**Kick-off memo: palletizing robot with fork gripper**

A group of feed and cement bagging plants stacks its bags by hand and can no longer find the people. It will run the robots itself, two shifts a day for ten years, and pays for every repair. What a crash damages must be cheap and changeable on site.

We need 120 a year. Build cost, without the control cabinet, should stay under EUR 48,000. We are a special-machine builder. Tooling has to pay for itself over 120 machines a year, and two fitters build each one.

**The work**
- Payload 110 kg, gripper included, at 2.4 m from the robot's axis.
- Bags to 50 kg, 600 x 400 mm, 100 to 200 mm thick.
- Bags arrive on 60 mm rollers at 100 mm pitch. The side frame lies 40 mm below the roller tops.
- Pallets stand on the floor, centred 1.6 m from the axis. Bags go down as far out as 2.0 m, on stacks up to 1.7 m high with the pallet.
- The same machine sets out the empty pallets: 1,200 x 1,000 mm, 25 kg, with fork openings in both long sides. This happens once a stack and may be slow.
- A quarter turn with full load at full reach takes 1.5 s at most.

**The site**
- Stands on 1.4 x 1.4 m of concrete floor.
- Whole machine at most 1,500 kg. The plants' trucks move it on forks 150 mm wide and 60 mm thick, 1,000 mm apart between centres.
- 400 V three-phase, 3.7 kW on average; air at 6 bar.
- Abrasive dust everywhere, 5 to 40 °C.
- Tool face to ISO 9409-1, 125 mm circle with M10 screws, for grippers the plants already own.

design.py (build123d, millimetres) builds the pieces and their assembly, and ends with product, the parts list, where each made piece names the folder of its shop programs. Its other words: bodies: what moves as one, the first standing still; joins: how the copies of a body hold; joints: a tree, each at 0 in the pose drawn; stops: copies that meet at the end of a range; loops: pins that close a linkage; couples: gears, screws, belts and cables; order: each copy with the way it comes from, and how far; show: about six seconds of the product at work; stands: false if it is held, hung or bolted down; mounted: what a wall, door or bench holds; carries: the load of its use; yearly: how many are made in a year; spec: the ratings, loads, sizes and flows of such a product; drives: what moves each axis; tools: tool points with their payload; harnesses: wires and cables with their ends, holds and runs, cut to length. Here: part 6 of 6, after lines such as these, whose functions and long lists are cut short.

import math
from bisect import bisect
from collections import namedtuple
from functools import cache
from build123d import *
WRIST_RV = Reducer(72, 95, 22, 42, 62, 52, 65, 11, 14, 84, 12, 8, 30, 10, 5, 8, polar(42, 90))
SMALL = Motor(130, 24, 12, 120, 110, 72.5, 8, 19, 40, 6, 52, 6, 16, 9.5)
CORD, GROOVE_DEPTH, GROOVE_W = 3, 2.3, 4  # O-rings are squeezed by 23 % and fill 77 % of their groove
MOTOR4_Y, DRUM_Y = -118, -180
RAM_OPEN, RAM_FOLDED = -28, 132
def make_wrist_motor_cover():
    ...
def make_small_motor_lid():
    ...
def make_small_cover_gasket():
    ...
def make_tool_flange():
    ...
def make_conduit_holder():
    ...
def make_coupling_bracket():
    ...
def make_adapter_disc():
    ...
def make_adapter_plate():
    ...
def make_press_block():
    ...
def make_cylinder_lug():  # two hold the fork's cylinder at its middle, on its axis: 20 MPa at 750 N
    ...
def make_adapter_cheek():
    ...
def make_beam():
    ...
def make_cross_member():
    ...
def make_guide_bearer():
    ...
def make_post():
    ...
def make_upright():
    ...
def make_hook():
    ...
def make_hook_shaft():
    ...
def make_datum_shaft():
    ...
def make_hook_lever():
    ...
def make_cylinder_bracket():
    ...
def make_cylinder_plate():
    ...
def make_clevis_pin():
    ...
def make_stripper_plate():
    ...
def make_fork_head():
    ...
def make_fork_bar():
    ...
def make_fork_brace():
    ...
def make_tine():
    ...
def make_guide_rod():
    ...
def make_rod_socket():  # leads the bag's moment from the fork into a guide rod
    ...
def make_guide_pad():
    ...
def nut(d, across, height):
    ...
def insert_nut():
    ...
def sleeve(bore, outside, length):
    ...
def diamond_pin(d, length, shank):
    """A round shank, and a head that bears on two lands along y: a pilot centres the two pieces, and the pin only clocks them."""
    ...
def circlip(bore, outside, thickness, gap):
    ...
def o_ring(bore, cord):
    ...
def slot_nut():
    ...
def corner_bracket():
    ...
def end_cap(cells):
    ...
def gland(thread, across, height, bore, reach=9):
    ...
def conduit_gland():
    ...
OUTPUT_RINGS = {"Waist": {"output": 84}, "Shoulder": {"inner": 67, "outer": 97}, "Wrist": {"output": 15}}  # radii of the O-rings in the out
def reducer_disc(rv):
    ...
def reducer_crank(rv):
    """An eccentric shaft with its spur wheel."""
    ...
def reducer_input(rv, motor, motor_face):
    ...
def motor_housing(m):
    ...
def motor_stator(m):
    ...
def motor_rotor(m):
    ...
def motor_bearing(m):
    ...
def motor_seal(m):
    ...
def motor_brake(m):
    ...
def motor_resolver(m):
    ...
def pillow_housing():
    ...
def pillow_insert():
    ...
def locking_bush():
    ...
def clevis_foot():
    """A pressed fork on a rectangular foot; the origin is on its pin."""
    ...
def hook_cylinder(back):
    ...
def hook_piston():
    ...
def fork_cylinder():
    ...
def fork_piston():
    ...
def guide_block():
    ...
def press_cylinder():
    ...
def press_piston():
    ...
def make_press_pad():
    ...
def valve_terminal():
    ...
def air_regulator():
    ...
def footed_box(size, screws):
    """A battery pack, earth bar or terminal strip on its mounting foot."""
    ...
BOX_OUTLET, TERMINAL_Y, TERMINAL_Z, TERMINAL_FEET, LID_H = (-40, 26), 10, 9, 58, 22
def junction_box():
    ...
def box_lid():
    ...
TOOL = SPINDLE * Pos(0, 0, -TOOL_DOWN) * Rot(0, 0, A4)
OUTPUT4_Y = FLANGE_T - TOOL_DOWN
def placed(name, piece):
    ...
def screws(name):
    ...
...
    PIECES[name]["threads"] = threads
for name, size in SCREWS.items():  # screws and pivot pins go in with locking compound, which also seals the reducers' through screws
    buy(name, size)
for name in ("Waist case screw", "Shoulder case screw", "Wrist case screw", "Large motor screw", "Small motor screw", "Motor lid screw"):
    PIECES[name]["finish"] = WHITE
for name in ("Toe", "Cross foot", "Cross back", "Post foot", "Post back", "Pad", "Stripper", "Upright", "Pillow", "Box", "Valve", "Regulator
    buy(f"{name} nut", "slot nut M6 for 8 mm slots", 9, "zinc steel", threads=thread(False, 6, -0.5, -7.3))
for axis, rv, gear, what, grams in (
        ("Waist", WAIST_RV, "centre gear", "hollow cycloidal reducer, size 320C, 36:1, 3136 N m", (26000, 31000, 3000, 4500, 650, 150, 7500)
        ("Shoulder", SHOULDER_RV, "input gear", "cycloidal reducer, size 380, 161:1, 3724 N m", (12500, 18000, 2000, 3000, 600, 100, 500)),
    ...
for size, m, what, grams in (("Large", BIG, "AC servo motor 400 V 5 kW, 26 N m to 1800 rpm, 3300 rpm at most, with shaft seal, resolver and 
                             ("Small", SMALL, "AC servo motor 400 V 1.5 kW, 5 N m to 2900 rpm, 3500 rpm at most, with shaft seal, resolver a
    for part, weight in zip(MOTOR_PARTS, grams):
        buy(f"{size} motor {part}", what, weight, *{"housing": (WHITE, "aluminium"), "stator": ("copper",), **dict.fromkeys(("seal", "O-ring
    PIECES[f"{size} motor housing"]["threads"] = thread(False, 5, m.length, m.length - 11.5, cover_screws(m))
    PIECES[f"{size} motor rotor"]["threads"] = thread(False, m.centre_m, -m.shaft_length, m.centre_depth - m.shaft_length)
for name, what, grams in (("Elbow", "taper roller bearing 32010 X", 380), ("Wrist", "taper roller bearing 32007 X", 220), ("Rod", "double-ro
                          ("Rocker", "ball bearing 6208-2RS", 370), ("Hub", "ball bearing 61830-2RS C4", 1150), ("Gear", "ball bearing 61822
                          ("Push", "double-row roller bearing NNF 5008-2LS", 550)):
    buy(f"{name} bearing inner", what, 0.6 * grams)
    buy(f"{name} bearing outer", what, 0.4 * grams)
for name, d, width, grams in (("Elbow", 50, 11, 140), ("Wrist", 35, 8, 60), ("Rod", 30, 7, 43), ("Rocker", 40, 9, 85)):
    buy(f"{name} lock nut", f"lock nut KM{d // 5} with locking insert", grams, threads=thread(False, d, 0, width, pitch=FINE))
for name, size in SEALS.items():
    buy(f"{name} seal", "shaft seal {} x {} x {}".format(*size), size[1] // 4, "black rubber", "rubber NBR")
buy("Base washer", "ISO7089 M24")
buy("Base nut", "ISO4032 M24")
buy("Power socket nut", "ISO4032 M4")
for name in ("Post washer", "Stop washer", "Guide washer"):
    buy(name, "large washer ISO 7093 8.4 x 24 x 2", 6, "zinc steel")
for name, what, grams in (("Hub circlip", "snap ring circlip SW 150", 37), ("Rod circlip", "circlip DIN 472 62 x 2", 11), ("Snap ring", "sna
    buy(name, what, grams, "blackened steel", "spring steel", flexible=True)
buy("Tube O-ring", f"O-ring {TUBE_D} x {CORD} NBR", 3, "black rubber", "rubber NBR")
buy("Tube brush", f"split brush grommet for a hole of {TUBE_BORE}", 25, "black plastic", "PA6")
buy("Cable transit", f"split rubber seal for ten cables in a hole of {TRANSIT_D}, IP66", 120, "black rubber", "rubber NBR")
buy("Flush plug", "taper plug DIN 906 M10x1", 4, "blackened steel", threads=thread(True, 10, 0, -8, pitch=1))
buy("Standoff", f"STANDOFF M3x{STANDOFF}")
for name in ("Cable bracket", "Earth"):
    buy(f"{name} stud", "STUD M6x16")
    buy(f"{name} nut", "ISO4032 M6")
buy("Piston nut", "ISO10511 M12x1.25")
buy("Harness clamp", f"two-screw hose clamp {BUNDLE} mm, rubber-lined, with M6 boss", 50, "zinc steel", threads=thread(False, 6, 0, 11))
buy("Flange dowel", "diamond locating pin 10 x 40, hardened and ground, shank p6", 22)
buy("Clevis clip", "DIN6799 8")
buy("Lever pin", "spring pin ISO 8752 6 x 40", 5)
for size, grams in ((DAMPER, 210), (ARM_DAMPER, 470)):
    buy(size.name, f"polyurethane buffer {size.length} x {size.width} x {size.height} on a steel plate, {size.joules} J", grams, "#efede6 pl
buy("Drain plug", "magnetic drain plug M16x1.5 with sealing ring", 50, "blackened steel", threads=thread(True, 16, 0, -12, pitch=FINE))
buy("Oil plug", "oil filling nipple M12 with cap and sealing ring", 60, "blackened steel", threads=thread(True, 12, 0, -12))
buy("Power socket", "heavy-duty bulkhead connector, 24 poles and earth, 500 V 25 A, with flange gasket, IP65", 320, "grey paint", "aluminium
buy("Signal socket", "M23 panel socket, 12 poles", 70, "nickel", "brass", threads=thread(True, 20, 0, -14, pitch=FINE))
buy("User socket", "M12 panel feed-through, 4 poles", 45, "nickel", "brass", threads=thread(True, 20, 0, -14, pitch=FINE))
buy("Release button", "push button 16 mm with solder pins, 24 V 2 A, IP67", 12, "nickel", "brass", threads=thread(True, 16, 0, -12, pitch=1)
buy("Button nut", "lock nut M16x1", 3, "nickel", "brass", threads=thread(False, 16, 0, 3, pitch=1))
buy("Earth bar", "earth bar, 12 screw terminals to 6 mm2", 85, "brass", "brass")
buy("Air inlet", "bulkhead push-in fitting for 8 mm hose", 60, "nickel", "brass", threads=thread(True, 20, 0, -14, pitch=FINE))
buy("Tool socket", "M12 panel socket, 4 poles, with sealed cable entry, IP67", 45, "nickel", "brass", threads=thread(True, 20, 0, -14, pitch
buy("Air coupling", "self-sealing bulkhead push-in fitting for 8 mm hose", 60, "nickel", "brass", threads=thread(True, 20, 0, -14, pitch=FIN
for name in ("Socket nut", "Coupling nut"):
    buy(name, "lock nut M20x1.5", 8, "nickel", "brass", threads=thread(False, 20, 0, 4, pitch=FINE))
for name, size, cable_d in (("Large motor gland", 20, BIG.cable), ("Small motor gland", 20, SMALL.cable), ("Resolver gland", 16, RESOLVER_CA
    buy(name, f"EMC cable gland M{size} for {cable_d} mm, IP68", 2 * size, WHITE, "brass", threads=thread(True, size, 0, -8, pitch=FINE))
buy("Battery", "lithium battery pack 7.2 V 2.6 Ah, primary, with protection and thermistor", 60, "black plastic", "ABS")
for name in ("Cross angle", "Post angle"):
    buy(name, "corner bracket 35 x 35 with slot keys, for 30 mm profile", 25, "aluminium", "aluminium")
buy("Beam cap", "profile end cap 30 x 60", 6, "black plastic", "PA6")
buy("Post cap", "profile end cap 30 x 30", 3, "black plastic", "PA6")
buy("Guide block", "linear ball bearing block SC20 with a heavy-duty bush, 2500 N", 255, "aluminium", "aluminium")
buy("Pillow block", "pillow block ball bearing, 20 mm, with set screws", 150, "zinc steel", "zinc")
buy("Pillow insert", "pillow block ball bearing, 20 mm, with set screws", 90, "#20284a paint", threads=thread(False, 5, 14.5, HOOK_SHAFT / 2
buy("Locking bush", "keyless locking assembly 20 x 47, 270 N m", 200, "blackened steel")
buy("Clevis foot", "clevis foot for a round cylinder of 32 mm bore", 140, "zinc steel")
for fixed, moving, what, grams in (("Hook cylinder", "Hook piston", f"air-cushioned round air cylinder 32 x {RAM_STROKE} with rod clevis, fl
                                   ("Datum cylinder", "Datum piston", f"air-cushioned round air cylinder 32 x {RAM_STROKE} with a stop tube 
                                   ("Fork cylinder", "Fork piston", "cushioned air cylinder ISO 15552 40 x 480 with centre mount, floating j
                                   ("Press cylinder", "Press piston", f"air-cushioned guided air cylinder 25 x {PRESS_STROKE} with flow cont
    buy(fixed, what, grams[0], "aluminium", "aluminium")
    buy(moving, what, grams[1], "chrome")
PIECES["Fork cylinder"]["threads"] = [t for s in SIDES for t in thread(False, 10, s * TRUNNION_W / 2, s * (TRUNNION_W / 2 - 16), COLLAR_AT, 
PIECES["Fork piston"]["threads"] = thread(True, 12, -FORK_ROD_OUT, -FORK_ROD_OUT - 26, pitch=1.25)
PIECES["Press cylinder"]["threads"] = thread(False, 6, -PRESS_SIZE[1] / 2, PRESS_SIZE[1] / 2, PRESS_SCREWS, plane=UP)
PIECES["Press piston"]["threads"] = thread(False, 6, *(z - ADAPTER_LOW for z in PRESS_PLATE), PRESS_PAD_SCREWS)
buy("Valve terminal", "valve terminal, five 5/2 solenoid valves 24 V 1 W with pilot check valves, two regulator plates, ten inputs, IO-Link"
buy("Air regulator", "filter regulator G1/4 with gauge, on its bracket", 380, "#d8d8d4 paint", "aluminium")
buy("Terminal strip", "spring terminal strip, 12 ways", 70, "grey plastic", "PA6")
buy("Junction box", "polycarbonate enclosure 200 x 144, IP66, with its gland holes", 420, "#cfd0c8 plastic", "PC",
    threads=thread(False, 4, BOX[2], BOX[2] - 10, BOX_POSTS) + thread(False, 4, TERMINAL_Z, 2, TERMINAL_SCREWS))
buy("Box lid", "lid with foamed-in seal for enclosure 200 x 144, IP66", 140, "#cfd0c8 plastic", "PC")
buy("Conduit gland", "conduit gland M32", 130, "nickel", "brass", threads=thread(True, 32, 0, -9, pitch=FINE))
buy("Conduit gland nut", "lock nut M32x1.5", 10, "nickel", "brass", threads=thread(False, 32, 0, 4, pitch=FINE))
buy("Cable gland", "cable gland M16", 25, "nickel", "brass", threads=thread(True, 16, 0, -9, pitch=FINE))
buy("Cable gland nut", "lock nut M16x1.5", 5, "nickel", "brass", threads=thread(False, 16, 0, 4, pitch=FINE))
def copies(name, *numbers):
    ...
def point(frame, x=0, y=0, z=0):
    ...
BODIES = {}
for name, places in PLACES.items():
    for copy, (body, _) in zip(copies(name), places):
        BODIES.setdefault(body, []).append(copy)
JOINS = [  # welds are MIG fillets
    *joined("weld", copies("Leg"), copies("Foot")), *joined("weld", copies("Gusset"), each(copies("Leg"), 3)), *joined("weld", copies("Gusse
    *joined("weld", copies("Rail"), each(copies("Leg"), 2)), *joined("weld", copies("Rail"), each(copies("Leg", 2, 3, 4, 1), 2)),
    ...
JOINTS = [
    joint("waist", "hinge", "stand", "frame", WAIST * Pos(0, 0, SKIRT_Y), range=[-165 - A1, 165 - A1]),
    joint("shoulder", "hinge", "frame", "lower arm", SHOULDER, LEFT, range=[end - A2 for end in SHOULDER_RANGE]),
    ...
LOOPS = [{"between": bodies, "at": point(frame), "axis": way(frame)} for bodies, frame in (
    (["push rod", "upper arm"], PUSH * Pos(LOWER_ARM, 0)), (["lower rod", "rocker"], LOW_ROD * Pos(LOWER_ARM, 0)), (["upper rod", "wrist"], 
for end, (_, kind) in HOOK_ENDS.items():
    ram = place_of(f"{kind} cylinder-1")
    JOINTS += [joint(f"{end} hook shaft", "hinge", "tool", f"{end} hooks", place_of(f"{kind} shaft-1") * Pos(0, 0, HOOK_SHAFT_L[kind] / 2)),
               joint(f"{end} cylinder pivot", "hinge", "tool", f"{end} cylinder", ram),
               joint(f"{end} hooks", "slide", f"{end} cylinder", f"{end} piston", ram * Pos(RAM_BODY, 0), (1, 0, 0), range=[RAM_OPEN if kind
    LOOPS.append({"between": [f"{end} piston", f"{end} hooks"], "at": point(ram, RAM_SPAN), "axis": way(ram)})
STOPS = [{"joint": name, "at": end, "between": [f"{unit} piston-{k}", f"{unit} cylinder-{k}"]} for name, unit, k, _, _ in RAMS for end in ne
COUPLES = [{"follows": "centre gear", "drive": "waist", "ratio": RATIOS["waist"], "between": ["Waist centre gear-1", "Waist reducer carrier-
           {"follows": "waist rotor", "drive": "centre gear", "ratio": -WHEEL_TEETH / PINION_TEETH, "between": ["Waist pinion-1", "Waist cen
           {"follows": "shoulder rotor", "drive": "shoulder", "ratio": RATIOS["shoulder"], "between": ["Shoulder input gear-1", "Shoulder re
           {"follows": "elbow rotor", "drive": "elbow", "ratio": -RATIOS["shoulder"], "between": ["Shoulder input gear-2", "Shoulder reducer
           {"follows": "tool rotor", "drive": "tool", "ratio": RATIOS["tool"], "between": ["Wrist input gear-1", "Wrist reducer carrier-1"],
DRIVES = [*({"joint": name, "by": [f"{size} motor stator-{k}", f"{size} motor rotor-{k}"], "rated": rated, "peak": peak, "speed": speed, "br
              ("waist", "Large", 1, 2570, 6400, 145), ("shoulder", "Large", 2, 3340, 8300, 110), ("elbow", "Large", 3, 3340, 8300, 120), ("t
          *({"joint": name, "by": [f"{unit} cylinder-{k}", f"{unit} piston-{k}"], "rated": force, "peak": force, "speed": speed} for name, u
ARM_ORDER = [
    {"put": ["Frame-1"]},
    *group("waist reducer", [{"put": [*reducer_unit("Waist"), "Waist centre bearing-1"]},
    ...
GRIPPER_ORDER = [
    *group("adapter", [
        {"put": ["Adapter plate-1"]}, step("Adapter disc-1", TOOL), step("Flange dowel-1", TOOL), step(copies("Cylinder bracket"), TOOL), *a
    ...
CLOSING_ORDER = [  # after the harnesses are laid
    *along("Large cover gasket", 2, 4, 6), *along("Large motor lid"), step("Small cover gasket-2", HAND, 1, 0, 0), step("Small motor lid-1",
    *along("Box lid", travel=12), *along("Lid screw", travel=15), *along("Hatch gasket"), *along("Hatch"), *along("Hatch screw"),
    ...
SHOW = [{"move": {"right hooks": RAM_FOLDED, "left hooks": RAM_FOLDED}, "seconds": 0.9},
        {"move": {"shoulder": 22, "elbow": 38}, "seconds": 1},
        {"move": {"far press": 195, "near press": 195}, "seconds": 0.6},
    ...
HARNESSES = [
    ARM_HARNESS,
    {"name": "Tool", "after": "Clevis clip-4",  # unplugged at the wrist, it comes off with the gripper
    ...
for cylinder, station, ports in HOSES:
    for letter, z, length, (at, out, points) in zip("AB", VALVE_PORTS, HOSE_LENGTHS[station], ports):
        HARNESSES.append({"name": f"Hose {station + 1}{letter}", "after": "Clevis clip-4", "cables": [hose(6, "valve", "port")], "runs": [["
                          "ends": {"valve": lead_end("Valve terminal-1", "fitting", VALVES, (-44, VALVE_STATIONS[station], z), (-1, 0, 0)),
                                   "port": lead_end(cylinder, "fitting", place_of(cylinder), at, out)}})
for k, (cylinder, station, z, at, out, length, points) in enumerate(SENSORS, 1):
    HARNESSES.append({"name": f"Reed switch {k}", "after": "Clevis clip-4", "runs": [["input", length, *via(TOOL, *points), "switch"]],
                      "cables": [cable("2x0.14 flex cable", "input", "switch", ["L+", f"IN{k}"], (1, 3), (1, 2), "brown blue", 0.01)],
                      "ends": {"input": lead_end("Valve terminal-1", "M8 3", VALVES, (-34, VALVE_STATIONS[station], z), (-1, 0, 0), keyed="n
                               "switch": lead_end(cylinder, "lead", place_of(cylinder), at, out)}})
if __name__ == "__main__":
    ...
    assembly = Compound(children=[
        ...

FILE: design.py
        *placed("Wrist output O-ring", o_ring(2 * OUTPUT_RINGS["Wrist"]["output"] - CORD, CORD)),  # Wrist output O-ring
        *placed("Wrist cycloid disc", reducer_disc(WRIST_RV)),  # Wrist cycloid disc
        *placed("Wrist eccentric shaft", reducer_crank(WRIST_RV)),  # Wrist eccentric shaft
        *placed("Wrist input gear", reducer_input(WRIST_RV, SMALL, MOTOR4_Y - OUTPUT4_Y)),  # Wrist input gear
        *screws("Wrist gear screw"),  # Wrist gear screw
        *placed("Wrist dowel", diamond_pin(8, 20, 10)),  # Wrist dowel
        *screws("Wrist case screw"),  # Wrist case screw
        *placed("Small motor housing", motor_housing(SMALL)),  # Small motor housing
        *placed("Small motor stator", motor_stator(SMALL)),  # Small motor stator
        *placed("Small motor brake", motor_brake(SMALL)),  # Small motor brake
        *placed("Small motor resolver", motor_resolver(SMALL)),  # Small motor resolver
        *placed("Small motor bearing", motor_bearing(SMALL)),  # Small motor bearing
        *placed("Small motor seal", motor_seal(SMALL)),  # Small motor seal
        *placed("Small motor O-ring", o_ring(SMALL.spigot - 4.2, 2.3)),  # Small motor O-ring
        *placed("Small motor rotor", motor_rotor(SMALL)),  # Small motor rotor
        *screws("Small motor screw"),  # Small motor screw
        *placed("Small cover gasket", make_small_cover_gasket()),  # Small cover gasket
        *placed("Wrist motor cover", make_wrist_motor_cover()),  # Wrist motor cover
        *placed("Small motor lid", make_small_motor_lid()),  # Small motor lid
        *placed("Small motor gland", gland(20, 24, 26, SMALL.cable, 8)),  # Small motor gland
        *placed("Coupling bracket", make_coupling_bracket()),  # Coupling bracket
        *screws("Coupling screw"),  # Coupling screw
        *placed("Tool socket", gland(20, 24, 16, 0, 14)),  # Tool socket
        *placed("Air coupling", gland(20, 24, 18, 6, 14)),  # Air coupling
        *placed("Coupling nut", nut(20, 24, 4)),  # Coupling nut
        *placed("Conduit holder", make_conduit_holder()),  # Conduit holder
        *screws("Holder screw"),  # Holder screw
        *placed("Tool flange", make_tool_flange()),  # Tool flange
        *screws("Flange screw"),  # Flange screw
        *placed("Flange dowel", diamond_pin(10, 40, 29.5)),  # Flange dowel
        *placed("Adapter disc", make_adapter_disc()),  # Adapter disc
        *placed("Adapter plate", make_adapter_plate()),  # Adapter plate
        *screws("Gripper screw"),  # Gripper screw
        *screws("Cheek screw"),  # Cheek screw
        *screws("Bracket screw"),  # Bracket screw
        *placed("Beam", make_beam()),  # Beam
        *placed("Beam cap", end_cap(2)),  # Beam cap
        *placed("Adapter cheek", make_adapter_cheek()),  # Adapter cheek
        *screws("Toe screw"),  # Toe screw
        *placed("Toe nut", slot_nut()),  # Toe nut
        *placed("Cross angle", corner_bracket()),  # Cross angle
        *screws("Cross foot screw"),  # Cross foot screw
        *placed("Cross foot nut", slot_nut()),  # Cross foot nut
        *screws("Cross back screw"),  # Cross back screw
        *placed("Cross back nut", slot_nut()),  # Cross back nut
        *placed("Post", make_post()),  # Post
        *placed("Post washer", sleeve(8.4, 24, 2)),  # Post washer
        *screws("Post screw"),  # Post screw
        *placed("Post cap", end_cap(1)),  # Post cap
        *placed("Post angle", corner_bracket()),  # Post angle
        *screws("Post foot screw"),  # Post foot screw
        *placed("Post foot nut", slot_nut()),  # Post foot nut
        *screws("Post back screw"),  # Post back screw
        *placed("Post back nut", slot_nut()),  # Post back nut
        *placed("Guide pad", make_guide_pad()),  # Guide pad
        *screws("Pad screw"),  # Pad screw
        *placed("Pad nut", slot_nut()),  # Pad nut
        *placed("Guide block", guide_block()),  # Guide block
        *screws("Block screw"),  # Block screw
        *placed("Cross member", make_cross_member()),  # Cross member
        *placed("Guide bearer", make_guide_bearer()),  # Guide bearer
        *placed("Stripper plate", make_stripper_plate()),  # Stripper plate
        *screws("Stripper screw"),  # Stripper screw
        *placed("Stripper nut", slot_nut()),  # Stripper nut
        *placed("Cylinder lug", make_cylinder_lug()),  # Cylinder lug
        *screws("Lug screw"),  # Lug screw
        *placed("Fork cylinder", fork_cylinder()),  # Fork cylinder
        *placed("Fork piston", fork_piston()),  # Fork piston
        *screws("Cylinder screw"),  # Cylinder screw
        *placed("Fork head", make_fork_head()),  # Fork head
        *placed("Fork bar", make_fork_bar()),  # Fork bar
        *placed("Piston nut", insert_nut()),  # Piston nut
        *placed("Upright", make_upright()),  # Upright
        *screws("Upright screw"),  # Upright screw
        *placed("Upright nut", slot_nut()),  # Upright nut
        *placed("Fork brace", make_fork_brace()),  # Fork brace
        *screws("Brace screw"),  # Brace screw
        *placed("Guide rod", make_guide_rod()),  # Guide rod
        *placed("Rod socket", make_rod_socket()),  # Rod socket
        *screws("Rod socket screw"),  # Rod socket screw
        *screws("Guide screw"),  # Guide screw
        *placed("Guide washer", sleeve(8.4, 24, 2)),  # Guide washer
        *screws("Guide end screw"),  # Guide end screw
        *placed("Tine", make_tine()),  # Tine
        *screws("Tine screw"),  # Tine screw
        *screws("Low tine screw"),  # Low tine screw
        *placed("Press cylinder", press_cylinder()),  # Press cylinder
        *placed("Press piston", press_piston()),  # Press piston
        *placed("Press pad", make_press_pad()),  # Press pad
        *screws("Press pad screw"),  # Press pad screw
        *screws("Press screw"),  # Press screw
        *placed("Press block", make_press_block()),  # Press block
        *screws("Press block screw"),  # Press block screw
        *placed("Hook shaft", make_hook_shaft()),  # Hook shaft
        *placed("Datum shaft", make_datum_shaft()),  # Datum shaft
        *placed("Hook lever", make_hook_lever()),  # Hook lever
        *placed("Lever pin", sleeve(3.6, 6, 40)),  # Lever pin
        *placed("Pillow block", pillow_housing()),  # Pillow block
        *placed("Pillow insert", pillow_insert()),  # Pillow insert
        *screws("Set screw"),  # Set screw
        *screws("Pillow screw"),  # Pillow screw
        *placed("Pillow nut", slot_nut()),  # Pillow nut
        *placed("Hook", make_hook()),  # Hook
        *placed("Locking bush", locking_bush()),  # Locking bush
        *placed("Cylinder bracket", make_cylinder_bracket()),  # Cylinder bracket
        *placed("Cylinder plate", make_cylinder_plate()),  # Cylinder plate
        *screws("Plate screw"),  # Plate screw
        *placed("Clevis foot", clevis_foot()),  # Clevis foot
        *screws("Clevis foot screw"),  # Clevis foot screw
        *placed("Hook cylinder", hook_cylinder(RAM_OPEN)),  # Hook cylinder
        *placed("Hook piston", hook_piston()),  # Hook piston
        *placed("Datum cylinder", hook_cylinder(0)),  # Datum cylinder
        *placed("Datum piston", hook_piston()),  # Datum piston
        *placed("Clevis pin", make_clevis_pin()),  # Clevis pin
        *placed("Clevis clip", circlip(8, 16, 1, 6.6)),  # Clevis clip
        *placed("Junction box", junction_box()),  # Junction box
        *screws("Box screw"),  # Box screw
        *placed("Box nut", slot_nut()),  # Box nut
        *placed("Box lid", box_lid()),  # Box lid
        *screws("Lid screw"),  # Lid screw
        *placed("Terminal strip", footed_box((100, 30, 30), TERMINAL_FEET)),  # Terminal strip
        *screws("Terminal screw"),  # Terminal screw
        *placed("Conduit gland", conduit_gland()),  # Conduit gland
        *placed("Conduit gland nut", nut(32, 36, 4)),  # Conduit gland nut
        *placed("Cable gland", gland(16, 22, 28, 8)),  # Cable gland
        *placed("Cable gland nut", nut(16, 20, 4)),  # Cable gland nut
        *placed("Valve terminal", valve_terminal()),  # Valve terminal
        *screws("Valve screw"),  # Valve screw
        *placed("Valve nut", slot_nut()),  # Valve nut
        *placed("Air regulator", air_regulator()),  # Air regulator
        *screws("Regulator screw"),  # Regulator screw
        *placed("Regulator nut", slot_nut()),  # Regulator nut
    ])

product = {
    "name": "Palletizing robot with fork gripper",
    "yearly": 120,
    "pieces": PIECES, "bodies": BODIES, "joins": JOINS, "joints": JOINTS, "loops": LOOPS, "stops": STOPS, "couples": COUPLES, "drives": DRIVES,
    "tools": [{"on": "Tool flange-1", "at": point(TOOL), "payload_kg": 110}],
    "carries": [{"on": copies("Tine"), "newtons": 790}, {"on": copies("Hook"), "newtons": 250}],  # a 50 kg bag under both presses, or an empty pallet
    "harnesses": HARNESSES,
    "order": ARM_ORDER + GRIPPER_ORDER + CLOSING_ORDER,
    "show": SHOW,
    "stands": False, "mounted": copies("Foot"),
    "spec": {"grams": 1363000, "volts": 400, "watts": 3700},  # the arm's 925 kg; pedestal (330), fork pockets (48) and gripper (60) are estimates
}
